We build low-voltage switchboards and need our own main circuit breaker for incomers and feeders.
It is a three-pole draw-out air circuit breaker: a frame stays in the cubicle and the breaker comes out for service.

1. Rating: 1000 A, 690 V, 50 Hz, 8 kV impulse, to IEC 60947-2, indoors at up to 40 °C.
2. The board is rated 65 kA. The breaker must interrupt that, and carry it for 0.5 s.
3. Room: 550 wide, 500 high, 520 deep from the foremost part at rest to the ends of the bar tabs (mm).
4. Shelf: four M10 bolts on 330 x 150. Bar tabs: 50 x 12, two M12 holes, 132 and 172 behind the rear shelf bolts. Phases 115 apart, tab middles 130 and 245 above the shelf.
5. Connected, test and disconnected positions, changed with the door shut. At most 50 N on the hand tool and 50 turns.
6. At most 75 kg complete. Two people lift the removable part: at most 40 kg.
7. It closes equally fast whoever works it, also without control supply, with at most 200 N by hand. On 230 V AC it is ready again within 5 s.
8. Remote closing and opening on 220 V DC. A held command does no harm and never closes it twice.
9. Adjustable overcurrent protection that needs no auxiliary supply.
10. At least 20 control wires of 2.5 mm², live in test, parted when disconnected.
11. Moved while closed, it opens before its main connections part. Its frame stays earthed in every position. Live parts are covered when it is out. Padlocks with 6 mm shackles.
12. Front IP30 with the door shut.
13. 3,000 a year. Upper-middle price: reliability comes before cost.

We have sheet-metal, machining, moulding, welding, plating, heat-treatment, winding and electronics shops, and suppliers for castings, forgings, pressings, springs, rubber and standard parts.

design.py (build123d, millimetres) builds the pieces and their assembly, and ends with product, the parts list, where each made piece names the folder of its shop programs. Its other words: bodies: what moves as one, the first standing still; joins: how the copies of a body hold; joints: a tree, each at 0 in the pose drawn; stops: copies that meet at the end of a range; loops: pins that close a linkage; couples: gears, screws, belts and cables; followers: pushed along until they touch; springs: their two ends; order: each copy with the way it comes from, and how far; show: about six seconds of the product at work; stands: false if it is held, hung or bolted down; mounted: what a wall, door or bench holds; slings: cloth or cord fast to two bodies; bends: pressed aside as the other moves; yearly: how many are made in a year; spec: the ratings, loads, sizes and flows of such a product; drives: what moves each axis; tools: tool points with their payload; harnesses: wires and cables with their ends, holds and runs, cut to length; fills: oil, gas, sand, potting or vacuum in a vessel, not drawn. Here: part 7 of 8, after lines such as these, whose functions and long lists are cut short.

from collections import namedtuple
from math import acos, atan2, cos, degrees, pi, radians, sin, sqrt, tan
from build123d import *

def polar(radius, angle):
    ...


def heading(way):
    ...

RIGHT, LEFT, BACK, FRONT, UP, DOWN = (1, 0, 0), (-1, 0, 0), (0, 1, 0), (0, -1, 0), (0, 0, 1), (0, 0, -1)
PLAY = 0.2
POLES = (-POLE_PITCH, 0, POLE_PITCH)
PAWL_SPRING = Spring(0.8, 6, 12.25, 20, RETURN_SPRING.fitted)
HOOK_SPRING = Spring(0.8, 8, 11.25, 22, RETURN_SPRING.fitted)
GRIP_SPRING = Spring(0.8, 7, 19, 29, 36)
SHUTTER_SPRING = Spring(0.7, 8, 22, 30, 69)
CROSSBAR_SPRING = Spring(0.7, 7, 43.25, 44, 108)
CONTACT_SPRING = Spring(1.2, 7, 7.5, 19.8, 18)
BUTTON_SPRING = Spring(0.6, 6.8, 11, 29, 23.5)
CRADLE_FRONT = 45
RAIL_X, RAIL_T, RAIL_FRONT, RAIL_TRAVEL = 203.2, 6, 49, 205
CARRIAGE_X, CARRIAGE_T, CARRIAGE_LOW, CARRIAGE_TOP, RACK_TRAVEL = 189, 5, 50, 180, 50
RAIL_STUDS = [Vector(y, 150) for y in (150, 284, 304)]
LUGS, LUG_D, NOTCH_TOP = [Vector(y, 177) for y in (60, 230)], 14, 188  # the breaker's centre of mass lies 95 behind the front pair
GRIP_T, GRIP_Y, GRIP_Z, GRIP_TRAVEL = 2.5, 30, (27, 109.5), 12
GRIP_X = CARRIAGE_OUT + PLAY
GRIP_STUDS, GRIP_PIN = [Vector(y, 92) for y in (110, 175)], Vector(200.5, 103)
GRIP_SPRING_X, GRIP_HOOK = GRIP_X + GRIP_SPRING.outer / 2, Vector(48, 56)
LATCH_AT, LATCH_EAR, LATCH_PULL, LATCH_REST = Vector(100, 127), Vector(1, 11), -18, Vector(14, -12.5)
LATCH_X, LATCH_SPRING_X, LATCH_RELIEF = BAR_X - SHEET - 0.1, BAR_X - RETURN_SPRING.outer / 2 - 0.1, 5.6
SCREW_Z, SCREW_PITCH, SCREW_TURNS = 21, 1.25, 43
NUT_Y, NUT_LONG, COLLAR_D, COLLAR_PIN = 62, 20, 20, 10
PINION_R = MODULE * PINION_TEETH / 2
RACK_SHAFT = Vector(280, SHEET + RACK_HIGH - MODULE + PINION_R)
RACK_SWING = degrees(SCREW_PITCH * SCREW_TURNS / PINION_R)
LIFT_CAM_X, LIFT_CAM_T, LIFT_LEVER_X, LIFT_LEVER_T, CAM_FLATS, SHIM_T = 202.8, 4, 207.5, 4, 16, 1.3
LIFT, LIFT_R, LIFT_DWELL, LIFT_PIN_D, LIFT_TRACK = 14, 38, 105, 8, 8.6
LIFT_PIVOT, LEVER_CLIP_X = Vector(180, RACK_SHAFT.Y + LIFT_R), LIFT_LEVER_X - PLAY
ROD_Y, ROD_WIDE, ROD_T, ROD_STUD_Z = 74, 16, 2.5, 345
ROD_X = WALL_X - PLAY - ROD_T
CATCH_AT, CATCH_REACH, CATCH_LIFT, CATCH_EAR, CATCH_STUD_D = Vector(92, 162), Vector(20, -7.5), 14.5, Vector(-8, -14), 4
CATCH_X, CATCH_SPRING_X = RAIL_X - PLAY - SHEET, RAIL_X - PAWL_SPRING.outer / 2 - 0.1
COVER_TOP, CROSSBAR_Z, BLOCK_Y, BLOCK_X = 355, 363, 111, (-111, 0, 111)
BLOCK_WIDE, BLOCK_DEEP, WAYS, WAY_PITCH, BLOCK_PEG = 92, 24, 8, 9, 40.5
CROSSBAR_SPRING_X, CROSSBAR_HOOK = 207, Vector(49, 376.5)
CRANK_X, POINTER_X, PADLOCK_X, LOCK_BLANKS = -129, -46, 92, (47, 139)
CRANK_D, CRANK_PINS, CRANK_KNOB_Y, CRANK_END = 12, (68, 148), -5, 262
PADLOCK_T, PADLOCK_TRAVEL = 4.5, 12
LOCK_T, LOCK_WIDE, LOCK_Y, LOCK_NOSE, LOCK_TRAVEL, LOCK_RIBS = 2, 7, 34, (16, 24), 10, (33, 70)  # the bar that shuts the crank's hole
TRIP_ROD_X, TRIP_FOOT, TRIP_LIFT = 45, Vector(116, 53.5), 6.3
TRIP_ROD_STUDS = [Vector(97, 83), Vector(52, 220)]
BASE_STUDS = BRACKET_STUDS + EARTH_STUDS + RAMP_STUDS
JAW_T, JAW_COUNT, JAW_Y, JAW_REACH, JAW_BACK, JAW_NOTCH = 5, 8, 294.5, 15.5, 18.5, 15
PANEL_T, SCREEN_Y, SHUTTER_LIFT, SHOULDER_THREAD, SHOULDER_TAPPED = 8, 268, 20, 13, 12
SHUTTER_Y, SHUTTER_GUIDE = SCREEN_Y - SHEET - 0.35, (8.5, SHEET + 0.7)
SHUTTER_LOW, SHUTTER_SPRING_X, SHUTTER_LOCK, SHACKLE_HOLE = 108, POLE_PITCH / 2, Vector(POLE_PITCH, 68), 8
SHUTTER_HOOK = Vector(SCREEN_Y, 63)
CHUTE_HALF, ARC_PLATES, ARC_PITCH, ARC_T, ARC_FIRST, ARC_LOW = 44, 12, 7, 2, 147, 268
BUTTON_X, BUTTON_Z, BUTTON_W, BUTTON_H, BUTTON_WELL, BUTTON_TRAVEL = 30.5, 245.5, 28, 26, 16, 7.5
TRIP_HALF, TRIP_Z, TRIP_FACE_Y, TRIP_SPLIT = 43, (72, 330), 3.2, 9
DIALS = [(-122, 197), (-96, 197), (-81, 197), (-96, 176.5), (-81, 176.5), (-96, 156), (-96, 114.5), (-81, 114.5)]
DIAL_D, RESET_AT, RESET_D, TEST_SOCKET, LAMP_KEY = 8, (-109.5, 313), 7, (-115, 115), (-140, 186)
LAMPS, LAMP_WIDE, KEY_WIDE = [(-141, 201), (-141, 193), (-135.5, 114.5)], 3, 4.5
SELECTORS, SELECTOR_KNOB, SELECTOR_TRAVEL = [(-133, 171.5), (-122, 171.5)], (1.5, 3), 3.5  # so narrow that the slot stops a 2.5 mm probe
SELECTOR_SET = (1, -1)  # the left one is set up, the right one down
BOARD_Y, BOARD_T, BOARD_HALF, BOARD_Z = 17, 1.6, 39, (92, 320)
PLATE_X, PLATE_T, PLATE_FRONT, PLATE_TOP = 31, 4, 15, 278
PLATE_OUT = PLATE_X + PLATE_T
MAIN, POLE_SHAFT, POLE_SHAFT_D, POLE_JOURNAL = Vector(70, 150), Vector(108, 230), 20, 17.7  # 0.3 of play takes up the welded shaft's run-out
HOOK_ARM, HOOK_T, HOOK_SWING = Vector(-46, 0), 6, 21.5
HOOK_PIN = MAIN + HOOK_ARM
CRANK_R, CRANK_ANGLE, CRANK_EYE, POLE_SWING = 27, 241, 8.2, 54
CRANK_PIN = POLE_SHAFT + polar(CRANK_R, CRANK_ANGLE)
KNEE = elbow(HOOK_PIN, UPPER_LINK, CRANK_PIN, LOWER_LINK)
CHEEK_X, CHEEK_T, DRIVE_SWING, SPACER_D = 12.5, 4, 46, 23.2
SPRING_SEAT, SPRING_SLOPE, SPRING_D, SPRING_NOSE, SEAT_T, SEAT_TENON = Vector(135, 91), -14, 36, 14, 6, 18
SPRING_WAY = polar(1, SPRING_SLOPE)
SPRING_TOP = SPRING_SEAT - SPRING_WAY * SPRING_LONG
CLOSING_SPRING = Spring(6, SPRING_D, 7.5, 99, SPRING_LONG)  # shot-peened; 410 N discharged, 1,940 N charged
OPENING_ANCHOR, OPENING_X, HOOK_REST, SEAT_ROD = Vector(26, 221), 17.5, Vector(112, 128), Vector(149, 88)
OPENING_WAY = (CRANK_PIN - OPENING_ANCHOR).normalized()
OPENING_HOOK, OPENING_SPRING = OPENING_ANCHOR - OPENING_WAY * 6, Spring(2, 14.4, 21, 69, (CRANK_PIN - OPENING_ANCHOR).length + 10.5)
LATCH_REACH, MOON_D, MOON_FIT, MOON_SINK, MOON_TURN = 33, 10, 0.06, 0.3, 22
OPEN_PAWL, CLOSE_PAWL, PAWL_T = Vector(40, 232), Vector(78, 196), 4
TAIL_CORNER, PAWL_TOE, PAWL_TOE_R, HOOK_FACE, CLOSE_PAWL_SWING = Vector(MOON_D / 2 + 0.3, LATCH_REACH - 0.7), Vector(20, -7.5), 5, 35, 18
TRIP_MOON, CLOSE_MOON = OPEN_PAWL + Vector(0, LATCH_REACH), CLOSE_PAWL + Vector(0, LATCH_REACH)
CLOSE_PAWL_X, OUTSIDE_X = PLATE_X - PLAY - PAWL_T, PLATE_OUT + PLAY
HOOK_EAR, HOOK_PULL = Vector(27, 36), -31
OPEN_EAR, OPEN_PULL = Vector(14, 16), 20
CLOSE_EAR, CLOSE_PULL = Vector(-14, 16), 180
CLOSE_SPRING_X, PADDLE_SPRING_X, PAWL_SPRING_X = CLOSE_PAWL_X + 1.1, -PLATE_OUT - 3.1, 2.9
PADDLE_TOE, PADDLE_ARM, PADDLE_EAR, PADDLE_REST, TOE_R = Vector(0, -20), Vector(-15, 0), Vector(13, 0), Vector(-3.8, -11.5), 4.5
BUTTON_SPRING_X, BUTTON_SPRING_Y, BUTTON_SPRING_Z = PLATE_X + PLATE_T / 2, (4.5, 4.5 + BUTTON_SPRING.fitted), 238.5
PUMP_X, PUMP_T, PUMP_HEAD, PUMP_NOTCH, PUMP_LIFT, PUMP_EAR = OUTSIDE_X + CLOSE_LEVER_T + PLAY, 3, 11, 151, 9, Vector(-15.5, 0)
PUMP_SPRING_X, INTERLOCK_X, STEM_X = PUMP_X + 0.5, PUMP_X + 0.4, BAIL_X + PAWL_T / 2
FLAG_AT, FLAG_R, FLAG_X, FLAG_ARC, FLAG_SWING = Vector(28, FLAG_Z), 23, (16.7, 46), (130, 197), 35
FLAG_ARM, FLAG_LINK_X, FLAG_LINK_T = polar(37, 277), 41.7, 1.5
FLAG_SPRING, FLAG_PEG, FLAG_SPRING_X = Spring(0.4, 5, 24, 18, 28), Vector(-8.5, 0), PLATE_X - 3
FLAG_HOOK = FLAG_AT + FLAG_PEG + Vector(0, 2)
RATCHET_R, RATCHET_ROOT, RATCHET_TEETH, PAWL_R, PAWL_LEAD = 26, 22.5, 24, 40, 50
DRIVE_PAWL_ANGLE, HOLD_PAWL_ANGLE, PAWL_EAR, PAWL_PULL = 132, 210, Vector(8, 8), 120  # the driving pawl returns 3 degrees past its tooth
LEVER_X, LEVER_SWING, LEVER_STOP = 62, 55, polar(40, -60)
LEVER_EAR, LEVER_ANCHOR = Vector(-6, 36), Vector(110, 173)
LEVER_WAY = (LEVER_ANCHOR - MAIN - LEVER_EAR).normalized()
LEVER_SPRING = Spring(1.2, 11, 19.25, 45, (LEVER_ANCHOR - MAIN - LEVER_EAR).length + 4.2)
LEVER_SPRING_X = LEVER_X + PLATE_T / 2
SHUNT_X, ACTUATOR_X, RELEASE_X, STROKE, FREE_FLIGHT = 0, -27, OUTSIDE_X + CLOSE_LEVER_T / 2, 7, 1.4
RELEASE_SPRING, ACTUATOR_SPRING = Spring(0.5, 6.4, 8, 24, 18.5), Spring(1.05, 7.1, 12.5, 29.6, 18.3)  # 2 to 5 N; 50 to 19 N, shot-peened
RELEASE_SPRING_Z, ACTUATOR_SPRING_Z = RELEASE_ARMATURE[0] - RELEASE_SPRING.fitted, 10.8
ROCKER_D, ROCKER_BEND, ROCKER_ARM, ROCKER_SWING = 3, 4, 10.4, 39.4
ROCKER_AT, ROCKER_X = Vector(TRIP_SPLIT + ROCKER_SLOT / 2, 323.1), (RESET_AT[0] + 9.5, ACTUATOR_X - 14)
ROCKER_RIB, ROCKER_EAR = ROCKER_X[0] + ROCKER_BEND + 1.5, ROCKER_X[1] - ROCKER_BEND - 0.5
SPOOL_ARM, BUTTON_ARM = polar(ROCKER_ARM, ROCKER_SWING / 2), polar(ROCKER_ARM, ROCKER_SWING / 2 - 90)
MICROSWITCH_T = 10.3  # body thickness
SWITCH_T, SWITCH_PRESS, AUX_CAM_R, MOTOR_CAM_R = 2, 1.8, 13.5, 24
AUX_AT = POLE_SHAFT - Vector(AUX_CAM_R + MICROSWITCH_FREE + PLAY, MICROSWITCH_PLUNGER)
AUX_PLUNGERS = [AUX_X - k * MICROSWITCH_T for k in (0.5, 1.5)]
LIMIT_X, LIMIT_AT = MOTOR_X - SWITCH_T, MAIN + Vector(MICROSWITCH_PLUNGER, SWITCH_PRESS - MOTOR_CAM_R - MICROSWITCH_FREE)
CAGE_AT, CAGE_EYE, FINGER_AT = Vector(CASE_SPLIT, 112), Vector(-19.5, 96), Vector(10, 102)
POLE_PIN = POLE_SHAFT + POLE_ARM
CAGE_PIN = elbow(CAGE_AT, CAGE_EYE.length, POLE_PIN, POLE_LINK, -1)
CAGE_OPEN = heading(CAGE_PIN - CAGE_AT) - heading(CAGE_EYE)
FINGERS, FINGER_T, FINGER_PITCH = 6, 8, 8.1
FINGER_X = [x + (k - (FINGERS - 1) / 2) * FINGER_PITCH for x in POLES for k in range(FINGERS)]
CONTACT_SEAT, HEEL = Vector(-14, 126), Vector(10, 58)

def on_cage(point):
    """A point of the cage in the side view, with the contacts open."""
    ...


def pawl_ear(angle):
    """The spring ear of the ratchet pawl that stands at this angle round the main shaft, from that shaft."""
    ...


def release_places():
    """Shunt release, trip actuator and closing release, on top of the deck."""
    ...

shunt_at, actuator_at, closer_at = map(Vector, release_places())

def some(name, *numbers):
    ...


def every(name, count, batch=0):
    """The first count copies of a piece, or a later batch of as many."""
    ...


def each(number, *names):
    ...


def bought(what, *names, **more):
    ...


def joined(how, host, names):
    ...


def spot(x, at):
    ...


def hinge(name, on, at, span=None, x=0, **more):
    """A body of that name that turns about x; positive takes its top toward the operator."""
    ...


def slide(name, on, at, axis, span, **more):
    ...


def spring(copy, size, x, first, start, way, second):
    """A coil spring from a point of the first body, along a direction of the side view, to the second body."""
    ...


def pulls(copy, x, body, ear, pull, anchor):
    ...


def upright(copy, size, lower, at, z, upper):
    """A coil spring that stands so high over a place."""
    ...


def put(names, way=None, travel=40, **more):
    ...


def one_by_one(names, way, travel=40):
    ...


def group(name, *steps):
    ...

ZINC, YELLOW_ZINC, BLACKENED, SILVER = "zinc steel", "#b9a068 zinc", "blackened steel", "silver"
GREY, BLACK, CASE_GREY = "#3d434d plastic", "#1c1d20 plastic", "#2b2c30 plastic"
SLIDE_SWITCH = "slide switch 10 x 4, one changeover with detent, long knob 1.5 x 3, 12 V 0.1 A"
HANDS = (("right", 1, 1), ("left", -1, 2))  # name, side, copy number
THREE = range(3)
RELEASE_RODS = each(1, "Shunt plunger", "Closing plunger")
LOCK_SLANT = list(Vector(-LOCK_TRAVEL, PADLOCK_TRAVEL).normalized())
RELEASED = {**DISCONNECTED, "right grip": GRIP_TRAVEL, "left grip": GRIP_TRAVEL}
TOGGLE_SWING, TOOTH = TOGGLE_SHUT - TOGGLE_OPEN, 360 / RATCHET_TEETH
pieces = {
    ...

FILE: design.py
    **bought("copper braid connector 6 x 50 mm2 with pressed ends", "Braid", finish="copper", material="copper", grams=360),
    **bought("spring charging gear motor 230 V 180 W, 15 rpm, 20 N m, with run-down brake, freewheel and lost motion", "Motor", finish=ZINC, material="steel", grams=1700),
    **bought("spring charging gear motor 230 V 180 W, 15 rpm, 20 N m, with run-down brake, freewheel and lost motion", "Motor output", finish="steel", material="steel", grams=90),
    **bought("coil economiser module, potted, two channels, 220 V DC, 2 A for 80 ms, then 0.08 A", "Economiser", finish=BLACK, material="PA6", grams=28),
    **bought("ring magnet NdFeB N45SH 12 x 6 x 2, magnetised along its axis", "Actuator magnet", finish="nickel", material="magnet NdFeB", grams=1.3),
    **bought("snap-action microswitch V3, plunger, 10 A 250 V, tabs 4.8", "Auxiliary switch", "Limit switch", finish="black plastic", material="pbt", grams=6.1),
    **bought("snap-action microswitch V3, plunger, 10 A 250 V, tabs 4.8", "Auxiliary plunger", "Limit plunger", finish="red plastic", material="pbt", grams=0.1),
    **bought("rotary coded switch 10 x 10, 8 positions with detent", "Setting switch", "Switch spindle", finish=BLACK, material="PA6", grams=0.5),
    **bought(SLIDE_SWITCH, "Selector switch", finish=BLACK, material="PA6", grams=0.3),
    **bought(SLIDE_SWITCH, "Selector knob", finish="#d9d9d4 plastic", material="PA6", grams=0.07),
    **bought("LED 3 x 3 mm square, red 2 V 10 mA on an 8.5 mm spacer", "Lamp", finish="#d8cfcf plastic", material="PC", grams=0.2),
    **bought("test socket, 2 poles at 3.5 mm, 24 V", "Test socket", finish=BLACK, material="PA6", grams=1),
    **bought("tact switch 6 x 6 x 14 with square cap", "Reset switch", finish=BLACK, material="PA6", grams=0.2),
    **bought("tact switch 6 x 6 x 14 with square cap", "Reset key", finish="#d9d9d4 plastic", material="PA6", grams=0.15),
}

# Rollers and spacers turn freely, though listed with their studs and shafts; each jaw, each finger of a pole and the reset key give by themselves;
# the left and right rails are tied only by the carriage, the lift rods only by the crossbar
bodies = {
    "cradle": [],
    "racking screw": each(1, "Racking screw", "Screw collar", "Collar pin", "Stop collar", "Stop collar pin"),
    "rack": each(1, "Rack", "Rack nut", "Pointer fork"),
    "racking shaft": each(1, "Racking shaft", "Pinion", "Pinion pin") + every("Crank web", 4) + every("Roller pin", 2) + every("Crank roller", 2) + every("Lift cam", 2) + every("Cam shim", 4),
    "pointer": each(1, "Pointer rod", "Pointer"),
    "rails": every("Rail", 2) + every("Rail stop pin", 2) + every("Rail catch pin", 2) + every("Catch pivot", 2) + every("Catch post", 2) + every("Catch spring", 2),
    "carriage": every("Carriage plate", 2) + every("Rail stud", 6) + every("Rail washer", 6) + every("Guide stud", 4)
    + every("Grip spring post", 2) + every("Grip spring", 2) + every("Catch stud", 2) + ["Carriage bar-1"] + every("Carriage bar screw", 4),
    **{f"{hand} grip": [f"{hand.title()} grip-1", f"Grip pin-{n}", f"Grip post-{n}"] for hand, s, n in HANDS},
    **{f"{hand} latch": [f"Rail latch-{n}"] for hand, s, n in HANDS},
    **{f"{hand} catch": [f"Carriage catch-{n}"] for hand, s, n in HANDS},
    **{f"{hand} lift lever": each(n, "Lift lever", "Track pin", "Rod pin") for hand, s, n in HANDS},
    "lift rods": every("Lift rod", 2) + every("Lift rod post", 2) + every("Gate stud", 2) + every("Crossbar spring", 2),
    "crossbar": ["Crossbar-1"] + every("Crossbar shoe", 2) + every("Shoe screw", 4) + every("Terminal block", 3) + every("Terminal block screw", 6) + every("Crossbar post", 2)
    + [copy for name in ("Socket fork", "Control washer", "Control screw") for copy in every(name, 3 * WAYS)],
    "shutter": ["Shutter-1"],
    "padlock slide": each(1, "Padlock slide", "Padlock stop pin"),
    "lock bar": ["Lock bar-1"],
    "crank": ["Crank shank-1", "Crank key-1", "Shear pin-1", "Crank hinge pin-2"],
    "crank arm": ["Crank arm-1"],
    "crank handle": each(1, "Crank handle", "Crank hinge pin"),
    "breaker": each(1, "Rear case", "Front case", "Right side plate", "Left side plate", "Pawl shaft", "Motor", "Release deck", "Flag rod",
                    "Cover", "Trip housing", "Trip board", "Trip face", "Reset switch", "Reset key", "Hook spring", "Opening pawl spring", "Closing pawl spring", "Ratchet spring", "Lever spring", "Closing spring",
                    "Spring guide", "Spring seat", "Catch bush", "Test socket", "Earth strap", "Strap screw", "Anti pump spring", "Anti pump post", "Flag spring", "Limit plate", "Limit switch",
                    "Switch bracket", "Actuator nose", "Actuator bobbin", "Actuator coil", "Actuator can", "Actuator core", "Actuator magnet", "Actuator lid", "Actuator spring")
    + [copy for name, count in {
        "Case bolt": 8, "Case nut": 8, "Frame insert": 6, "Bearing insert": 8, "Chute insert": 12, "Lug insert": 4, "Bond washer": 1, "Bond screw": 1,
        "Right lug arm": 1, "Left lug arm": 1, "Lug collar": 4, "Needle bearing": 2, "Buffer yoke": 1, "Closing buffer": 2,
        "Carrying lug": 4, "Lug arm screw": 2, "Lug nut": 2, "Upper terminal": 3, "Lower terminal": 3, "Terminal screw": 12, "Fixed contact": 3, "Arc runner": 3, "Runner screw": 6, "Braid": 3, "Opening buffer": 6,
        "Arcing contact": 3, "Arcing block": 3, "Chute baffle": 3,
        "Arc plate": 3 * ARC_PLATES, "Chute cheek": 6, "Chute cap": 3, "Cheek screw": 12, "Chute screw": 12, "Transformer case": 3, "Transformer core": 6, "Transformer coil": 6,
        "Transformer screw": 6, "Bearing half": 8, "Bearing screw": 8, "Mechanism screw": 4, "Tie rod": 6, "Tie rod nut": 12, "Anchor rod": 2, "Opening spring": 2, "Lever spindle": 2,
        "Pawl stud": 2, "Pawl clip": 2, "Paddle spring": 2, "Button spring": 2, "Button keeper": 1, "Keeper screw": 2,
        "Plate post": 5, "Pawl post": 4, "Lever post": 1, "Spring post": 1, "Motor pillar": 2, "Pillar nut": 2, "Motor screw": 2, "Deck screw": 2, "Flag rod clip": 3, "Socket block": 3,
        "Socket block screw": 6, "Cover pillar": 8, "Cover screw": 5, "Trip housing screw": 3, "Board screw": 6, "Trip face screw": 2, "Lamp": len(LAMPS), "Selector switch": len(SELECTORS), "Setting switch": len(DIALS),
        "Case washer": 28, "Coil former": 6, "Coil link": 3, "Transformer pin": 6, "Trip rod stud": 2, "Trip rod clip": 2, "Control blade": 3 * WAYS,
        "Switch bracket screw": 2, "Auxiliary switch": 2, "Auxiliary switch screw": 2, "Limit switch screw": 2,
        "Release pole": 2, "Release bobbin": 2, "Release coil": 2, "Coil wrap": 2, "Economiser": 1, "Economiser screw": 2,
        "Release can": 2, "Release cap": 2, "Release spring": 2, "Residual sleeve": 2, "Solenoid washer": 6, "Solenoid screw": 6,
    }.items() for copy in every(name, count)] + ["Shaft bush-3"],
    "main shaft": each(1, "Main shaft", "Closing catch", "Holding ratchet", "Driving ratchet", "Shaft spacer", "Motor cam", "Motor output") + every("Charging cam", 2) + every("Hook spacer", 2),
    "charging lever": each(1, "Charging arm", "Charging handle", "Arm post") + every("Handle rivet", 2) + ["Pawl stud-3", "Ratchet spring-2", "Shaft bush-4"],
    "holding pawl": ["Ratchet pawl-1"],
    "driving pawl": ["Ratchet pawl-2"],
    "drive lever": every("Drive cheek", 2) + every("Drive pin", 2) + every("Roller stud", 2) + every("Cam roller", 2) + ["Spring roller-1"],
    "spring cap": each(1, "Spring cap", "Spring plate"),
    "trip hook": ["Trip hook-1"],
    "toggle": every("Upper link", 2) + ["Link pin-4", "Pin clip-4"],
    "knee": every("Lower link", 2) + ["Knee pin-1", "Pin clip-5"],
    "pole shaft": each(1, "Pole shaft", "Crank pin", "Flag link clip", "Interlock cam") + every("Auxiliary cam", 2) + every("Pole crank", 6) + every("Link pin", 3) + some("Pin clip", 1, 2, 3, 6, 7),
    **{f"pole link {p + 1}": [f"Pole link-{p + 1}"] for p in THREE},
    **{f"cage {p + 1}": each(p + 1, "Contact cage", "Finger pin", "Cage pin") + every("Contact spring", FINGERS, p) for p in THREE},
    **{f"fingers {p + 1}": every("Contact finger", FINGERS, p) + every("Finger tip", FINGERS, p) for p in THREE},
    "opening pawl": ["Opening pawl-1"],
    "closing pawl": ["Closing pawl-1"],
    "trip shaft": each(1, "Trip shaft", "Trip paddle", "Latch shaft clip"),
    "trip rod": ["Trip rod-1", *each(1, "Racking stud", "Racking roller")],
    "closing shaft": ["Closing shaft-1", "Paddle-1", "Latch shaft clip-2"],
    "closing lever": each(1, "Closing lever", "Anti pump pin"),
    "anti pump pawl": ["Anti pump pawl-1"],
    "limit plunger": ["Limit plunger-1"],
    **{f"auxiliary plunger {n}": [f"Auxiliary plunger-{n}"] for n in (1, 2)},
    "off button": ["Off button-1"],
    "on button": ["On button-1"],
    "shunt plunger": ["Shunt plunger-1", "Release armature-1"],
    "actuator plunger": each(1, "Actuator plunger", "Actuator armature", "Actuator spool"),
    "closing plunger": ["Closing plunger-1", "Release armature-2"],
    "position flag": ["Position flag-1"],
    "flag link": ["Flag link-1"],
    "charge flag": ["Charge flag-1"],
    "reset rocker": ["Reset rocker-1"],
    "reset button": ["Reset button-1"],
    **{f"dial {k + 1}": each(k + 1, "Dial", "Switch spindle") for k in range(len(DIALS))},
    **{f"selector {n}": [f"Selector knob-{n}"] for n in (1, 2)},
}

joins = [
    *joined("weld", "Base-1", ["Crank tube-1", *every("Thrust rib", 2)]),
    *joined("weld", "Rack nut-1", each(1, "Rack", "Pointer fork")),
    *joined("weld", "Pole shaft-1", every("Pole crank", 6) + every("Auxiliary cam", 2) + ["Interlock cam-1"]),
    *joined("press", "Pinion pin-1", each(1, "Pinion", "Racking shaft")),
    *joined("press", "Collar pin-1", each(1, "Screw collar", "Racking screw")),
    *joined("press", "Stop collar pin-1", each(1, "Stop collar", "Racking screw")),
    *joined("press", "Shear pin-1", each(1, "Crank shank", "Crank key")),
    *[[f"Rail stud-{k}", f"Rail washer-{k}", "stake"] for k in range(1, 7)],
    ["Pointer-1", "Pointer rod-1", "glue"], ["Padlock stop pin-1", "Padlock slide-1", "press"],
    ["Crank hinge pin-1", "Crank handle-1", "press"], ["Crank hinge pin-2", "Crank shank-1", "press"],
    *joined("press", "Base-1", every("Base stud", len(BASE_STUDS)) + every("Wall nut", 8) + every("Strip nut", 3)),
    *joined("press", "Crossbar-1", every("Crossbar post", 2)),
    *[join for p in THREE for how in ("press", "glue") for block, contact in (("Terminal block", "Socket fork"), ("Socket block", "Control blade"))
      for join in joined(how, f"{block}-{p + 1}", every(contact, WAYS, p))],  # each root is sealed with epoxy
    *[join for hand, s, n in HANDS for join in (
        *joined("press", f"{hand.title()} wall-1", each(n, "Shaft bush", "Top plate nut") + every("Panel nut", 3, n - 1)),
        *joined("stake", f"{hand.title()} wall-1", each(n, "Lever stud", "Wall stop pin", "Lift rod stud")),
        *joined("press", f"Lower slide bar-{n}", every("Latch post", 2, n - 1)),
        *joined("press", f"Rail-{n}", each(n, "Rail stop pin", "Rail catch pin", "Catch post")),
        [f"Catch pivot-{n}", f"Rail-{n}", "stake"], [f"Gate stud-{n}", f"Lift rod-{n}", "weld"],
        *[[f"Roller pin-{n}", web, "stake"] for web in some("Crank web", n, n + 2)],
        *joined("stake", f"Carriage plate-{n}", every("Rail stud", 3, n - 1) + every("Guide stud", 2, n - 1) + [f"Catch stud-{n}"]),
        [f"Grip spring post-{n}", f"Carriage plate-{n}", "press"], [f"Lift rod post-{n}", f"Lift rod-{n}", "press"],
        *joined("press", f"{hand.title()} grip-1", each(n, "Grip pin", "Grip post")),
        *joined("weld", f"Lift lever-{n}", each(n, "Track pin", "Rod pin")),
        [f"Lever spindle-{n}", f"{hand.title()} side plate-1", "stake"], [f"Needle bearing-{n}", f"{hand.title()} side plate-1", "press"],
        *joined("stake", f"Drive cheek-{n}", every("Drive pin", 2) + [f"Roller stud-{n}"]),
    )],
    *[join for p in THREE for join in joined("press", f"Contact cage-{p + 1}", each(p + 1, "Finger pin", "Cage pin"))],
    *joined("glue", "Buffer yoke-1", every("Closing buffer", 2)), ["Spring plate-1", "Spring cap-1", "weld"],
    *joined("glue", "Front case-1", every("Opening buffer", 6)),
    *[[f"Fixed contact-{p + 1}", f"Upper terminal-{p + 1}", "solder"] for p in THREE],  # contacts, tips and braids are silver brazed by induction
    *[[f"Arcing contact-{p + 1}", f"Arcing block-{p + 1}", "solder"] for p in THREE],
    *[[f"Braid-{p + 1}", f"Lower terminal-{p + 1}", "solder"] for p in THREE],
    *[join for k in range(3 * FINGERS) for join in joined("solder", f"Contact finger-{k + 1}", [f"Finger tip-{k + 1}", f"Braid-{k // FINGERS + 1}"])],
    *[join for k in range(6) for join in (
        *joined("glue", f"Coil former-{k + 1}", [*every("Transformer core", 2, k // 2), f"Transformer coil-{k + 1}"]),
        *joined("glue", f"Transformer case-{k // 2 + 1}", each(k + 1, "Transformer coil", "Transformer pin")),
        *joined("solder", f"Transformer coil-{k + 1}", [f"Transformer pin-{k + 1}", f"Coil link-{k // 2 + 1}"]),
    )],
    *joined("press", "Left side plate-1", every("Plate post", 4)),
    *joined("press", "Right side plate-1", ["Plate post-5", "Anti pump post-1", *every("Pawl post", 4)]),
    ["Anti pump pin-1", "Closing lever-1", "press"], ["Racking stud-1", "Trip rod-1", "stake"],
    *joined("stake", "Right side plate-1", every("Pawl stud", 2) + each(1, "Lever post", "Spring post") + every("Trip rod stud", 2)),
    ["Pawl stud-3", "Charging arm-1", "stake"], ["Arm post-1", "Charging arm-1", "press"], ["Spring guide-1", "Spring seat-1", "stake"],
    ["Catch bush-1", "Right side plate-1", "press"], ["Shaft bush-3", "Left side plate-1", "press"], ["Shaft bush-4", "Charging arm-1", "press"],
    *[join for n, rod in enumerate(RELEASE_RODS, 1) for join in (
        *joined("press", f"Release can-{n}", each(n, "Release pole", "Release cap")), [rod, f"Release armature-{n}", "press"],
        *joined("glue", f"Release bobbin-{n}", each(n, "Release coil", "Coil wrap", "Release pole")),
    )],
    *joined("press", "Actuator can-1", each(1, "Actuator nose", "Actuator lid")),
    *joined("press", "Actuator plunger-1", each(1, "Actuator armature", "Actuator spool")),
    *joined("glue", "Actuator bobbin-1", each(1, "Actuator coil", "Actuator core")),
    *joined("glue", "Actuator magnet-1", each(1, "Actuator core", "Actuator lid")),
    *joined("solder", "Trip board-1", every("Setting switch", len(DIALS)) + every("Selector switch", len(SELECTORS)) + every("Lamp", len(LAMPS)) + each(1, "Reset switch", "Test socket")),
    *[[f"Dial-{k + 1}", f"Switch spindle-{k + 1}", "press"] for k in range(len(DIALS))],
]

joints = [
    {"name": "racking screw", "type": "hinge", "on": "cradle", "moves": "racking screw", "at": [0, CRADLE_FRONT, SCREW_Z], "axis": FRONT, "range": [0, 360 * SCREW_TURNS]},
    slide("rack", "cradle", [0, NUT_Y, SCREW_Z], BACK, [0, SCREW_PITCH * SCREW_TURNS]),
    hinge("racking shaft", "cradle", RACK_SHAFT, [0, RACK_SWING]),
    {"name": "pointer", "type": "hinge", "on": "cradle", "moves": "pointer", "at": [POINTER_X, CRADLE_FRONT, SCREW_Z], "axis": FRONT, "range": [0, 98]},
    slide("rails", "cradle", spot(RAIL_X, RAIL_STUDS[0]), FRONT, [0, RAIL_TRAVEL], after=RELEASED),
    slide("carriage", "rails", spot(RAIL_X, RAIL_STUDS[0]), FRONT, [0, RACK_TRAVEL]),
    slide("breaker", "carriage", spot(0, LUGS[0]), UP, [0, 140], comes_out=True, after={**RELEASED, "rails": RAIL_TRAVEL}),
    *[slide(f"{hand} grip", "carriage", spot(s * GRIP_X, GRIP_STUDS[0]), FRONT, [0, GRIP_TRAVEL]) for hand, s, n in HANDS],
    *[hinge(f"{hand} latch", "cradle", LATCH_AT, [0, 10], s * LATCH_X) for hand, s, n in HANDS],
    *[hinge(f"{hand} catch", "rails", CATCH_AT, [-CATCH_LIFT, 0], s * CATCH_X) for hand, s, n in HANDS],
    *[hinge(f"{hand} lift lever", "cradle", LIFT_PIVOT, [-8, 0], s * LIFT_LEVER_X) for hand, s, n in HANDS],
    slide("lift rods", "cradle", [ROD_X, ROD_Y, ROD_STUD_Z], UP, [0, LIFT]),
    slide("crossbar", "lift rods", [0, BLOCK_Y, CROSSBAR_Z], FRONT, [0, RACK_TRAVEL]),
    slide("shutter", "cradle", [0, SHUTTER_Y, CARRIAGE_TOP], DOWN, [0, SHUTTER_LIFT]),
    slide("padlock slide", "cradle", [PADLOCK_X, CRADLE_FRONT, SCREW_Z], FRONT, [0, PADLOCK_TRAVEL]),
    slide("lock bar", "cradle", [LOCK_RIBS[0], CRADLE_FRONT - LOCK_WIDE / 2, SCREW_Z], LEFT, [0, LOCK_TRAVEL]),
    slide("trip rod", "breaker", spot(TRIP_ROD_X, TRIP_ROD_STUDS[0]), UP, [0, TRIP_LIFT + 0.1]),
    slide("crank", "cradle", [CRANK_X, CRANK_PINS[1], SCREW_Z], FRONT, [0, CRANK_END + 10], comes_out=True),
    hinge("crank arm", "crank", Vector(CRANK_PINS[1], SCREW_Z), [-90, 90], CRANK_X, axis=UP, after={"crank": CRANK_END + 10}, holds_by="hand"),
    hinge("crank handle", "crank arm", Vector(CRANK_PINS[0], SCREW_Z), [-90, 90], CRANK_X, axis=UP, after={"crank": CRANK_END + 10}, holds_by="hand"),
    slide("off button", "breaker", [-BUTTON_X, 0, BUTTON_Z], BACK, [0, BUTTON_TRAVEL]),
    slide("on button", "breaker", [BUTTON_X, 0, BUTTON_Z], BACK, [0, BUTTON_TRAVEL]),
    *[slide(f"{name} plunger", "breaker", list(at), DOWN, [0, STROKE]) for name, at in zip(("shunt", "actuator", "closing"), release_places())],
    hinge("trip shaft", "breaker", TRIP_MOON, [0, MOON_TURN + 1]),
    hinge("closing lever", "breaker", CLOSE_MOON, [-MOON_TURN - 1, 0], OUTSIDE_X),
    hinge("anti pump pawl", "closing lever", CLOSE_MOON - PADDLE_TOE, [-12, 0], PUMP_X),
    hinge("closing shaft", "breaker", CLOSE_MOON, [-MOON_TURN - 1, 0]),
    hinge("main shaft", "breaker", MAIN, after={"on button": BUTTON_TRAVEL}),
    hinge("closing pawl", "breaker", CLOSE_PAWL, [-CLOSE_PAWL_SWING, 0], CLOSE_PAWL_X),
    hinge("charging lever", "breaker", MAIN, [0, LEVER_SWING], LEVER_X),
    hinge("holding pawl", "breaker", MAIN + polar(PAWL_R, HOLD_PAWL_ANGLE), [-14, 0], OUTSIDE_X),
    hinge("driving pawl", "charging lever", MAIN + polar(PAWL_R, DRIVE_PAWL_ANGLE), [-14, 0], LEVER_X + PLATE_T),
    hinge("drive lever", "breaker", HOOK_PIN, [-DRIVE_SWING, 3]),
    slide("spring cap", "breaker", spot(0, SPRING_TOP), spot(0, -SPRING_WAY), [-1.5, 25.5]),
    hinge("trip hook", "breaker", MAIN, [0, HOOK_SWING], after={"off button": BUTTON_TRAVEL, "pole shaft": 0}),
    hinge("opening pawl", "breaker", OPEN_PAWL, [0, 14]),
    hinge("toggle", "trip hook", HOOK_PIN, [TOGGLE_SWING, 0], after={"trip hook": 0}),
    hinge("knee", "toggle", KNEE),
    hinge("pole shaft", "breaker", POLE_SHAFT, [0, POLE_SWING + 1], after={"trip hook": 0}),
    *[hinge(f"pole link {p + 1}", "pole shaft", POLE_PIN, x=x) for p, x in enumerate(POLES)],
    *[hinge(f"cage {p + 1}", "breaker", CAGE_AT, [-CAGE_OPEN - 2, 0], x) for p, x in enumerate(POLES)],
    *[hinge(f"fingers {p + 1}", f"cage {p + 1}", on_cage(FINGER_AT), [0, 11.5], x) for p, x in enumerate(POLES)],
    *[slide(f"auxiliary plunger {k + 1}", "breaker", [x, AUX_AT.X, POLE_SHAFT.Y], FRONT, [0, 2.2]) for k, x in enumerate(AUX_PLUNGERS)],
    slide("limit plunger", "breaker", [LIMIT_X - MICROSWITCH_T / 2, MAIN.X, LIMIT_AT.Y], DOWN, [-SWITCH_PRESS, 2.2 - SWITCH_PRESS]),
    hinge("position flag", "breaker", FLAG_AT, [0, FLAG_SWING + 3], -PLATE_OUT),
    hinge("flag link", "position flag", FLAG_AT + FLAG_ARM, x=-FLAG_LINK_X),
    hinge("charge flag", "breaker", FLAG_AT, [-6, FLAG_SWING], FLAG_X[0]),
    hinge("reset rocker", "breaker", ROCKER_AT, [-ROCKER_SWING - 1, 0], ROCKER_RIB),
    slide("reset button", "breaker", [RESET_AT[0], TRIP_FACE_Y, RESET_AT[1]], FRONT, [0, STROKE + 0.1]),
    *[slide(f"selector {n}", "breaker", [x, BOARD_Y, z], (0, 0, -s), [0, SELECTOR_TRAVEL], holds_by=each(n, "Selector switch", "Selector knob"))
      for n, ((x, z), s) in enumerate(zip(SELECTORS, SELECTOR_SET), 1)],
    *[{"name": f"dial {k + 1}", "type": "hinge", "on": "breaker", "moves": f"dial {k + 1}", "at": [x, BOARD_Y, z], "axis": BACK, "holds_by": each(k + 1, "Setting switch", "Switch spindle")}
      for k, (x, z) in enumerate(DIALS)],
]

loops = [
    {"between": ["padlock slide", "lock bar"], "type": "slot", "at": [PADLOCK_X, LOCK_Y, SCREW_Z], "axis": UP, "along": LOCK_SLANT},
    {"between": ["actuator plunger", "reset rocker"], "type": "slot", "at": spot(ACTUATOR_X - 4.5, ROCKER_AT + SPOOL_ARM), "axis": RIGHT, "along": BACK},
    {"between": ["reset button", "reset rocker"], "type": "slot", "at": spot(RESET_AT[0], ROCKER_AT + BUTTON_ARM), "axis": RIGHT, "along": UP},
    {"between": ["knee", "pole shaft"], "at": spot(0, CRANK_PIN), "axis": RIGHT},
    {"between": ["flag link", "pole shaft"], "at": spot(-FLAG_LINK_X, CRANK_PIN), "axis": RIGHT},
    *[{"between": [f"pole link {p + 1}", f"cage {p + 1}"], "at": spot(x, CAGE_PIN), "axis": RIGHT} for p, x in enumerate(POLES)],
]

couples = [
    {"follows": "rack", "drive": "racking screw", "ratio": SCREW_PITCH / 360, "between": ["Rack nut-1", "Racking screw-1"]},
    {"follows": "racking shaft", "drive": "rack", "ratio": degrees(1 / PINION_R), "between": ["Pinion-1", "Rack-1"]},
]

followers = [
    {"joint": "carriage", "between": ["Carriage plate-1", "Crank roller-1"], "pushed": True},
    *[{"joint": f"{hand} lift lever", "between": each(n, "Track pin", "Lift cam"), "pushed": True} for hand, s, n in HANDS],
    {"joint": "lift rods", "between": ["Lift rod-1", "Rod pin-1"], "pushed": True},
    *[{"joint": f"{hand} catch", "between": each(n, "Carriage catch", "Gate stud"), "toward": -1} for hand, s, n in HANDS],
    {"joint": "pointer", "between": ["Pointer rod-1", "Pointer fork-1"], "pushed": True},
    {"joint": "crossbar", "between": ["Crossbar-1", "Front case-1"], "toward": 1},
    {"joint": "trip rod", "between": ["Racking roller-1", "Trip ramp-1"], "toward": -1},
    {"joint": "shutter", "between": ["Shutter-1", "Carriage plate-1"], "toward": 1},
    *[{"joint": f"{hand} latch", "between": each(n, "Rail latch", "Grip pin"), "toward": -1} for hand, s, n in HANDS],
    {"joint": "trip shaft", "between": ["Trip paddle-1", "Off button-1", "Shunt plunger-1", "Actuator plunger-1", "Trip rod-1"], "toward": -1},
    {"joint": "closing lever", "between": ["Closing lever-1", "On button-1", "Closing plunger-1"], "toward": 1},
    {"joint": "anti pump pawl", "between": ["Anti pump pawl-1", "Interlock cam-1", "Trip paddle-1"], "toward": 1},
    {"joint": "closing pawl", "between": ["Closing pawl-1", "Closing catch-1"], "toward": 1},
    {"joint": "closing shaft", "between": ["Closing shaft-1", "Anti pump pawl-1", "Closing pawl-1"], "toward": 1},
    {"joint": "limit plunger", "between": ["Limit plunger-1", "Motor cam-1"], "toward": -1},
    *[{"joint": f"auxiliary plunger {n}", "between": each(n, "Auxiliary plunger", "Auxiliary cam"), "toward": -1} for n in (1, 2)],
    {"joint": "holding pawl", "between": ["Ratchet pawl-1", "Holding ratchet-1"], "toward": 1},
    {"joint": "driving pawl", "between": ["Ratchet pawl-2", "Driving ratchet-1"], "toward": 1},
    {"joint": "drive lever", "between": ["Cam roller-1", "Charging cam-1"], "toward": -1},
    {"joint": "spring cap", "between": ["Spring cap-1", "Spring roller-1"], "toward": 1},
    {"joint": "charge flag", "between": ["Charge flag-1", "Cam roller-1"], "toward": 1},
    {"joint": "opening pawl", "between": ["Opening pawl-1", "Trip hook-1"], "toward": -1},
    *[{"joint": f"fingers {p + 1}", "between": [f"Finger tip-{p * FINGERS + 3}", *each(p + 1, "Fixed contact", "Arcing contact")], "toward": -1} for p in THREE],
]

stops = [{"joint": joint, "at": at, "between": [first, second]} for joint, at, first, second in (
    ("rack", 0, "Rack nut-1", "Screw collar-1"), ("rack", SCREW_PITCH * SCREW_TURNS, "Rack nut-1", "Stop collar-1"),
    ("rails", 0, "Rail-1", "Right wall-1"), ("rails", RAIL_TRAVEL, "Rail stop pin-1", "Wall stop pin-1"),
    *[(f"{hand} grip", at, f"{hand.title()} grip-1", f"Guide stud-{2 * n}") for hand, s, n in HANDS for at in (0, GRIP_TRAVEL)],
    ("padlock slide", 0, "Padlock slide-1", "Base-1"), ("padlock slide", PADLOCK_TRAVEL, "Padlock stop pin-1", "Base-1"),
    ("crossbar", RACK_TRAVEL, "Crossbar shoe-1", "Lift rod-1"), ("trip rod", 0, "Trip rod-1", "Trip rod stud-1"),
    *[("charging lever", at, "Charging arm-1", "Lever post-1") for at in (0, LEVER_SWING)],
    ("drive lever", -DRIVE_SWING, "Drive cheek-1", "Hook spacer-1"),
    ("closing pawl", 0, "Closing pawl-1", "Pawl post-2"), ("closing pawl", -CLOSE_PAWL_SWING, "Closing pawl-1", "Pawl post-3"),
    ("trip hook", 0, "Trip hook-1", "Tie rod-1"), ("trip hook", HOOK_SWING, "Trip hook-1", "Tie rod-6"),
    ("toggle", TOGGLE_SWING, "Knee pin-1", "Trip hook-1"), ("pole shaft", 0, "Contact cage-2", "Opening buffer-3"),
    ("off button", 0, "Off button-1", "Cover-1"), ("on button", 0, "On button-1", "Cover-1"),
    *[(f"selector {n}", at, *each(n, "Selector knob", "Selector switch")) for n in (1, 2) for at in (0, SELECTOR_TRAVEL)],
    *[(f"{name} plunger", at, *each(n, "Release armature", end)) for n, name in enumerate(("shunt", "closing"), 1) for at, end in ((0, "Release cap"), (STROKE, "Residual sleeve"))],
    ("actuator plunger", 0, "Actuator armature-1", "Actuator core-1"), ("actuator plunger", STROKE, "Actuator armature-1", "Actuator nose-1"),
)]

springs = [
    spring("Closing spring-1", CLOSING_SPRING, 0, "spring cap", SPRING_TOP, SPRING_SLOPE, "breaker"),
    spring("Lever spring-1", LEVER_SPRING, LEVER_SPRING_X, "charging lever", MAIN + LEVER_EAR, heading(LEVER_WAY), "breaker"),
    spring("Hook spring-1", HOOK_SPRING, 0, "trip hook", MAIN + HOOK_EAR, HOOK_PULL, "breaker"),
    spring("Opening pawl spring-1", PAWL_SPRING, 0, "opening pawl", OPEN_PAWL + OPEN_EAR, OPEN_PULL, "breaker"),
    spring("Closing pawl spring-1", PAWL_SPRING, CLOSE_SPRING_X, "closing pawl", CLOSE_PAWL + CLOSE_EAR, CLOSE_PULL, "breaker"),
    pulls("Paddle spring-1", PADDLE_SPRING_X, "trip shaft", TRIP_MOON + PADDLE_EAR, -90, "breaker"),
    pulls("Paddle spring-2", PADDLE_SPRING_X, "closing shaft", CLOSE_MOON - PADDLE_EAR, -90, "breaker"),
    pulls("Anti pump spring-1", PUMP_SPRING_X, "anti pump pawl", CLOSE_MOON + PUMP_EAR, -90, "breaker"),
    upright("Release spring-1", RELEASE_SPRING, "breaker", shunt_at, RELEASE_SPRING_Z, "shunt plunger"),
    upright("Release spring-2", RELEASE_SPRING, "breaker", closer_at, RELEASE_SPRING_Z, "closing plunger"),
    upright("Actuator spring-1", ACTUATOR_SPRING, "actuator plunger", actuator_at, ACTUATOR_SPRING_Z, "breaker"),
    spring("Flag spring-1", FLAG_SPRING, FLAG_SPRING_X, "charge flag", FLAG_HOOK, -90, "breaker"),
    pulls("Ratchet spring-1", OUTSIDE_X + PAWL_SPRING_X, "holding pawl", MAIN + pawl_ear(HOLD_PAWL_ANGLE), HOLD_PAWL_ANGLE + PAWL_PULL, "breaker"),
    pulls("Ratchet spring-2", LEVER_X + PLATE_T + PLAY + PAWL_SPRING_X, "driving pawl", MAIN + pawl_ear(DRIVE_PAWL_ANGLE), DRIVE_PAWL_ANGLE + PAWL_PULL, "charging lever"),
    *[entry for hand, s, n in HANDS for entry in (
        spring(f"Button spring-{n}", BUTTON_SPRING, s * BUTTON_SPRING_X, ("on button", "off button")[n - 1], Vector(BUTTON_SPRING_Y[0], BUTTON_SPRING_Z), 0, "breaker"),
        spring(f"Opening spring-{n}", OPENING_SPRING, s * OPENING_X, "breaker", OPENING_HOOK, heading(OPENING_WAY), "pole shaft"),
        spring(f"Grip spring-{n}", GRIP_SPRING, s * GRIP_SPRING_X, f"{hand} grip", GRIP_HOOK, 0, "carriage"),
        spring(f"Crossbar spring-{n}", CROSSBAR_SPRING, s * CROSSBAR_SPRING_X, "lift rods", CROSSBAR_HOOK, 0, "crossbar"),
        pulls(f"Latch spring-{n}", s * LATCH_SPRING_X, f"{hand} latch", LATCH_AT + LATCH_EAR, LATCH_PULL, "cradle"),
        spring(f"Catch spring-{n}", PAWL_SPRING, s * CATCH_SPRING_X, f"{hand} catch", CATCH_AT + CATCH_EAR, 180, "rails"),
        spring(f"Shutter spring-{n}", SHUTTER_SPRING, s * SHUTTER_SPRING_X, "cradle", SHUTTER_HOOK, 90, "shutter"),
    )],
    *[spring(f"Contact spring-{k + 1}", CONTACT_SPRING, x, f"cage {k // FINGERS + 1}", on_cage(CONTACT_SEAT), CAGE_OPEN, f"fingers {k // FINGERS + 1}")
      for k, x in enumerate(FINGER_X)],
]


def wall_group(hand, s, n):
    inside, outside = (-s, 0, 0), (s, 0, 0)
    return [
        group(f"{hand} lift lever", put(f"Lift lever-{n}"), put(each(n, "Track pin", "Rod pin"), inside)),
        group(f"{hand} lift rod", put(f"Lift rod-{n}"), put(each(n, "Gate stud", "Lift rod post"), inside)),
        group(f"{hand} rail", put(f"Rail-{n}"), *one_by_one(each(n, "Carriage catch", "Catch pivot", "Catch post", "Catch spring"), inside)),
        group(f"{hand} carriage", put(f"Carriage plate-{n}"),
              *one_by_one([*each(n, "Catch stud", "Grip spring post"), f"{hand.title()} grip-1", *each(n, "Grip pin", "Grip post", "Grip spring")], outside),
              put(every("Guide stud", 2, n - 1) + every("Rail stud", 3, n - 1), outside)),
        group(f"{hand} slide", put(f"Lower slide bar-{n}"), *one_by_one([*each(n, "Rail latch", "Shoulder screw"), every("Latch post", 2, n - 1), f"Latch spring-{n}"], inside),
              put(f"@{hand} rail", UP), put(f"@{hand} carriage", inside), put(every("Rail washer", 3, n - 1) + each(n, "Rail stop pin", "Rail catch pin"), outside), put(f"Upper slide bar-{n}", UP)),
        group(f"{hand} wall", put(f"{hand.title()} wall-1"), put(every("Panel nut", 3, n - 1), FRONT), put(f"Top plate nut-{n}", BACK),
              *one_by_one([*each(n, "Shaft bush", "Wall stop pin"), f"@{hand} lift rod", *each(n, "Lift rod stud", "Lever stud"), f"@{hand} lift lever"], inside), put(f"Lever clip-{n}", FRONT, 25),
              *one_by_one(each(n, "Earth washer", "Earth screw"), outside), put(f"Earth nut-{n}", inside)),
    ]


def cluster_group(k):
    return group(f"cluster {k + 1}", put(f"Busbar pad-{k + 1}"),
                 *[step for row, way in ((2 * k, UP), (2 * k + 1, DOWN)) for step in one_by_one([*every("Jaw", JAW_COUNT, row), f"Jaw spring-{row + 1}"], way)],
                 put(every("Cluster screw", 2, k), UP), put(every("Cluster nut", 2, k), DOWN))


def pole_groups(p):
    n, fingers = p + 1, range(p * FINGERS + 1, (p + 1) * FINGERS + 1)
    return [
        group(f"arcing block {n}", put(f"Arcing block-{n}"), put(f"Arcing contact-{n}", FRONT)),
        group(f"fixed pole {n}", put(f"Upper terminal-{n}"), put(f"Fixed contact-{n}", FRONT), *one_by_one([f"@arcing block {n}", f"Arc runner-{n}"], UP), put(every("Runner screw", 2, p), UP, 90)),
        *[group(f"finger {k}", put(f"Contact finger-{k}"), put(f"Finger tip-{k}", BACK)) for k in fingers],
        group(f"conductor {n}", put(f"Braid-{n}"), put(f"Lower terminal-{n}", BACK), *one_by_one([f"@finger {k}" for k in fingers], UP)),
        group(f"moving pole {n}", put(f"Contact cage-{n}"), put(f"Pole link-{n}", FRONT), put(f"Cage pin-{n}", RIGHT, 70), put(some("Contact spring", *fingers), spot(0, polar(1, CAGE_OPEN))),
              put(f"@conductor {n}", spot(0, polar(1, CAGE_OPEN)), 60), put(f"Finger pin-{n}", RIGHT, 90)),
        *[group(f"coil {k}", put(f"Coil former-{k}"), put(f"Transformer coil-{k}", RIGHT, 70)) for k in (2 * n - 1, 2 * n)],
        group(f"sensor {n}", put(f"Transformer core-{2 * n}"), put([f"@coil {2 * n - 1}", f"@coil {2 * n}"], RIGHT, 70), *one_by_one([f"Transformer core-{2 * n - 1}", f"Coil link-{n}"], RIGHT),
              put(every("Transformer pin", 2, p), BACK), put(f"Transformer case-{n}", BACK)),
        group(f"socket {n}", put(f"Socket block-{n}"), put(every("Control blade", WAYS, p), DOWN, 50)),
        group(f"arc chute {n}", put(f"Chute cheek-{2 * n}"), put(every("Arc plate", ARC_PLATES, p) + [f"Chute baffle-{n}"], RIGHT), put(f"Chute cheek-{2 * n - 1}", RIGHT), put(f"Chute cap-{n}", UP),
              put(every("Cheek screw", 2, 2 * p), RIGHT), put(every("Cheek screw", 2, 2 * p + 1), LEFT)),
    ]


def case_inserts(half):
    return [put(every("Chute insert", 6, half), UP), *[put(f"Lug insert-{2 * n - 1 + half}", (s, 0, 0)) for hand, s, n in HANDS]]


def groups(name, count):
    return [f"@{name} {k + 1}" for k in range(count)]


mechanism_order = [
    group("left side plate", put("Left side plate-1"), put(["Shaft bush-3", "Lever spindle-2", "Needle bearing-2"], RIGHT)),
    group("right side plate", put("Right side plate-1"), put(["Catch bush-1", "Lever spindle-1", "Needle bearing-1"], LEFT),
          *one_by_one([*each(1, "Closing pawl", "Pawl stud"), every("Pawl post", 4), "Closing pawl spring-1"], LEFT), put([*each(1, "Lever post", "Spring post"), *every("Trip rod stud", 2), "Plate post-5", "Anti pump post-1"], RIGHT),
          *one_by_one(["Ratchet pawl-1", "Pawl stud-2", "Ratchet spring-1", every("Motor pillar", 2)], RIGHT), put(every("Pillar nut", 2), LEFT)),
    group("drive lever", put("Drive cheek-2"), put(every("Drive pin", 2), RIGHT), *one_by_one(each(1, "Spring roller", "Drive cheek", "Cam roller", "Roller stud"), RIGHT),
          *one_by_one(each(2, "Cam roller", "Roller stud"), LEFT)),
    group("spring cap", put("Spring cap-1"), put("Spring plate-1", spot(0, SPRING_WAY), 70)),
    group("closing buffers", put("Buffer yoke-1"), put(every("Closing buffer", 2), spot(0, SPRING_WAY))),
    group("closing spring", put("Spring seat-1"), *one_by_one([*each(1, "Spring guide", "Closing spring"), "@spring cap"], spot(0, -SPRING_WAY), 90)),
    group("toggle", put("Trip hook-1"), *one_by_one(each(1, "Upper link", "Lower link"), RIGHT), *one_by_one([*each(2, "Upper link", "Lower link"), "Link pin-4", "Knee pin-1"], LEFT),
          put(some("Pin clip", 4, 5), FRONT), put("@drive lever", spot(0, polar(1, 200)), 120)),
    group("trip rod", put("Trip rod-1"), *one_by_one(each(1, "Racking roller", "Racking stud"), RIGHT)),
    group("closing shaft", put("Closing lever-1"), *one_by_one(each(1, "Anti pump pawl", "Anti pump pin", "Closing shaft"), RIGHT, 90)),
    group("mechanism", put("@left side plate"), put([*every("Tie rod", 6), *every("Anchor rod", 2), "Pawl shaft-1"], RIGHT),
          *one_by_one(["Charging cam-2", "@closing spring", "Hook spacer-2", "@toggle", "@closing buffers"], RIGHT, 90),
          *one_by_one(each(1, "Main shaft", "Hook spacer", "Charging cam", "Closing catch", "Opening pawl", "Opening pawl spring", "Hook spring"), RIGHT, 160),
          put(every("Pawl clip", 2), FRONT), put("@right side plate", RIGHT, 120), put(every("Tie rod nut", 6), RIGHT, 100), put(every("Tie rod nut", 6, 1), LEFT),
          put("Trip paddle-1", UP, 60), put("Trip shaft-1", LEFT, 90), put("@closing shaft", RIGHT, 90), put("Paddle-1", LEFT), put(every("Latch shaft clip", 2), FRONT, 90),
          put(["Anti pump spring-1", "Holding ratchet-1"], RIGHT, 100), put(every("Plate post", 4), LEFT), put(every("Paddle spring", 2), LEFT),
          put("@trip rod", RIGHT, 100), put(every("Trip rod clip", 2), FRONT, 25)),
    group("pole shaft", put("Pole shaft-1"), *one_by_one([*some("Pole crank", 2, 1, 4, 3), "Interlock cam-1", *some("Pole crank", 6, 5), *some("Auxiliary cam", 2, 1)], RIGHT, 320)),
    group("charging lever", put("Charging arm-1"), *one_by_one(["Arm post-1", "Ratchet pawl-2", "Pawl stud-3", "Ratchet spring-2"], RIGHT), put(["Shaft bush-4", "Charging handle-1"], LEFT),
          put(every("Handle rivet", 2), RIGHT)),
]

breaker_order = [
    *[step for p in THREE for step in pole_groups(p)],
    group("trip board", put("Trip board-1"), *[put(each(k + 1, "Setting switch", "Switch spindle"), FRONT) for k in range(len(DIALS))], put(each(1, "Reset switch", "Reset key"), FRONT),
          *[put(each(n, "Selector switch", "Selector knob"), FRONT) for n in (1, 2)], put([*every("Dial", len(DIALS)), *every("Lamp", len(LAMPS)), "Test socket-1"], FRONT)),
    *[step for n, rod in enumerate(RELEASE_RODS, 1) for step in (
        group(f"release coil {n}", put(f"Release bobbin-{n}"), *[put(copy, in_place="wound") for copy in each(n, "Release coil", "Coil wrap")]),
        group(f"armature {n}", put(f"Release armature-{n}"), put(rod, DOWN)),
        group(f"release {n}", put(f"Release pole-{n}"), *one_by_one([f"@release coil {n}", *each(n, "Release can", "Release spring", "Residual sleeve"), f"@armature {n}", f"Release cap-{n}"], UP, 100)),
    )],
    group("actuator coil", put("Actuator bobbin-1"), put("Actuator coil-1", in_place="wound")),
    group("actuator armature", put("Actuator plunger-1"), put("Actuator armature-1", DOWN)),
    group("actuator", put("Actuator nose-1"), *one_by_one(["@actuator coil", "Actuator can-1", "@actuator armature"], UP, 60),
          *one_by_one(each(1, "Actuator spring", "Actuator core", "Actuator magnet", "Actuator lid", "Actuator spool"), UP, 60)),
    group("releases", put("Release deck-1"), put([*groups("release", 2), "@actuator", "Economiser-1"], UP, 60), put(every("Economiser screw", 2), UP),
          put(every("Solenoid washer", 6), DOWN), put(every("Solenoid screw", 6), DOWN)),
    group("reset", put("Reset rocker-1"), put("Reset button-1", LEFT)),
    group("limit switch", put("Limit plate-1"), put(each(1, "Limit switch", "Limit plunger"), LEFT), put(every("Limit switch screw", 2), LEFT)),
    group("auxiliary switches", put("Switch bracket-1"), *[put(each(n, "Auxiliary switch", "Auxiliary plunger"), LEFT) for n in (1, 2)], put(every("Auxiliary switch screw", 2), LEFT)),
    group("cover", put("Cover-1"), put(each(1, "Off button", "On button"), BACK, 130), put([*every("Button spring", 2), "Button keeper-1"], BACK, 130), put(every("Keeper screw", 2), BACK, 130)),
    *[group(f"{hand} lug arm", put(f"{hand.title()} lug arm-1"), *one_by_one(each(2 * n - 1, "Lug collar", "Carrying lug"), (s, 0, 0)), put(f"Lug nut-{n}", (-s, 0, 0))) for hand, s, n in HANDS],
    group("rear case", put("Rear case-1"), *case_inserts(1), put(groups("fixed pole", 3), FRONT, 110)),
    group("breaker", put("Front case-1"), *case_inserts(0), put(every("Frame insert", 6) + every("Bearing insert", 8), FRONT), put(every("Opening buffer", 6), BACK, 70),
          put(groups("moving pole", 3), BACK, 80, turn={"at": spot(0, CAGE_AT), "axis": RIGHT, "angle": -15}), put("@rear case", BACK, 120),
          put(every("Case washer", 12), BACK, 90), put(every("Terminal screw", 12), BACK, 90),
          put(every("Case washer", 20)[12:], BACK), put(every("Case nut", 8), FRONT), put(every("Case bolt", 8), BACK, 140),
          put(groups("sensor", 3), BACK, 70), put(every("Transformer screw", 6), BACK, 60),
          put(every("Bearing half", 4), FRONT), put("@pole shaft", FRONT),
          put(every("Link pin", 3), path=[[-20, 0, 0], [0, -60, 0]]), put(every("Pin clip", 3), FRONT),
          put("@mechanism", FRONT, 100), put("Earth strap-1", DOWN, 110), put("Strap screw-1", BACK),
          *one_by_one([every("Mechanism screw", 4), "Bond washer-1", "Bond screw-1"], FRONT, 150),
          put("Crank pin-1", RIGHT, 60), put(some("Pin clip", 6, 7), UP, 12), put(every("Opening spring", 2), spot(0, -OPENING_WAY), 110),
          put("Flag link-1", LEFT), put("Flag link clip-1", FRONT, 100), put(every("Bearing half", 4, 1), FRONT, 100), put(every("Bearing screw", 8), FRONT, 130),
          put("@releases", UP, 130), put(every("Deck screw", 2), FRONT, 150),
          put("Position flag-1", LEFT), put("Charge flag-1", FRONT), put("Flag rod-1", LEFT, 100), put(every("Flag rod clip", 3), DOWN, 10), put("Flag spring-1", spot(0, polar(1, 240)), 60),
          *one_by_one(["Shaft spacer-1", "@charging lever", "Lever spring-1", "Driving ratchet-1", "Motor cam-1"], RIGHT, 100),
          put("@limit switch", path=[[0, 0, -2.5], [60, 0, 0], [0, -140, 0]]), put(each(1, "Motor", "Motor output"), RIGHT, 100), put(every("Motor screw", 2), RIGHT, 100),
          put("@auxiliary switches", FRONT, 60), put(every("Switch bracket screw", 2), FRONT, 60), put(groups("arc chute", 3), UP, 100), put(every("Chute screw", 12), UP),
          put(groups("socket", 3), UP), put(every("Socket block screw", 6) + every("Cover pillar", 8), FRONT, 150),
          put("Trip housing-1", FRONT), put(every("Case washer", 23)[20:], FRONT, 60), put(every("Trip housing screw", 3), FRONT, 60), put("@trip board", FRONT),
          put(every("Board screw", 6), FRONT), put("@reset", FRONT), put("Trip face-1", FRONT), put(every("Trip face screw", 2), FRONT),
          *[step for hand, s, n in HANDS for step in one_by_one([f"@{hand} lug arm", f"Lug collar-{2 * n}", [f"Carrying lug-{2 * n}", f"Lug arm screw-{n}"]], (s, 0, 0))],
          put("@cover", FRONT, 130), put(every("Case washer", 28)[23:], FRONT, 60), put(every("Cover screw", 5), FRONT, 60)),
]
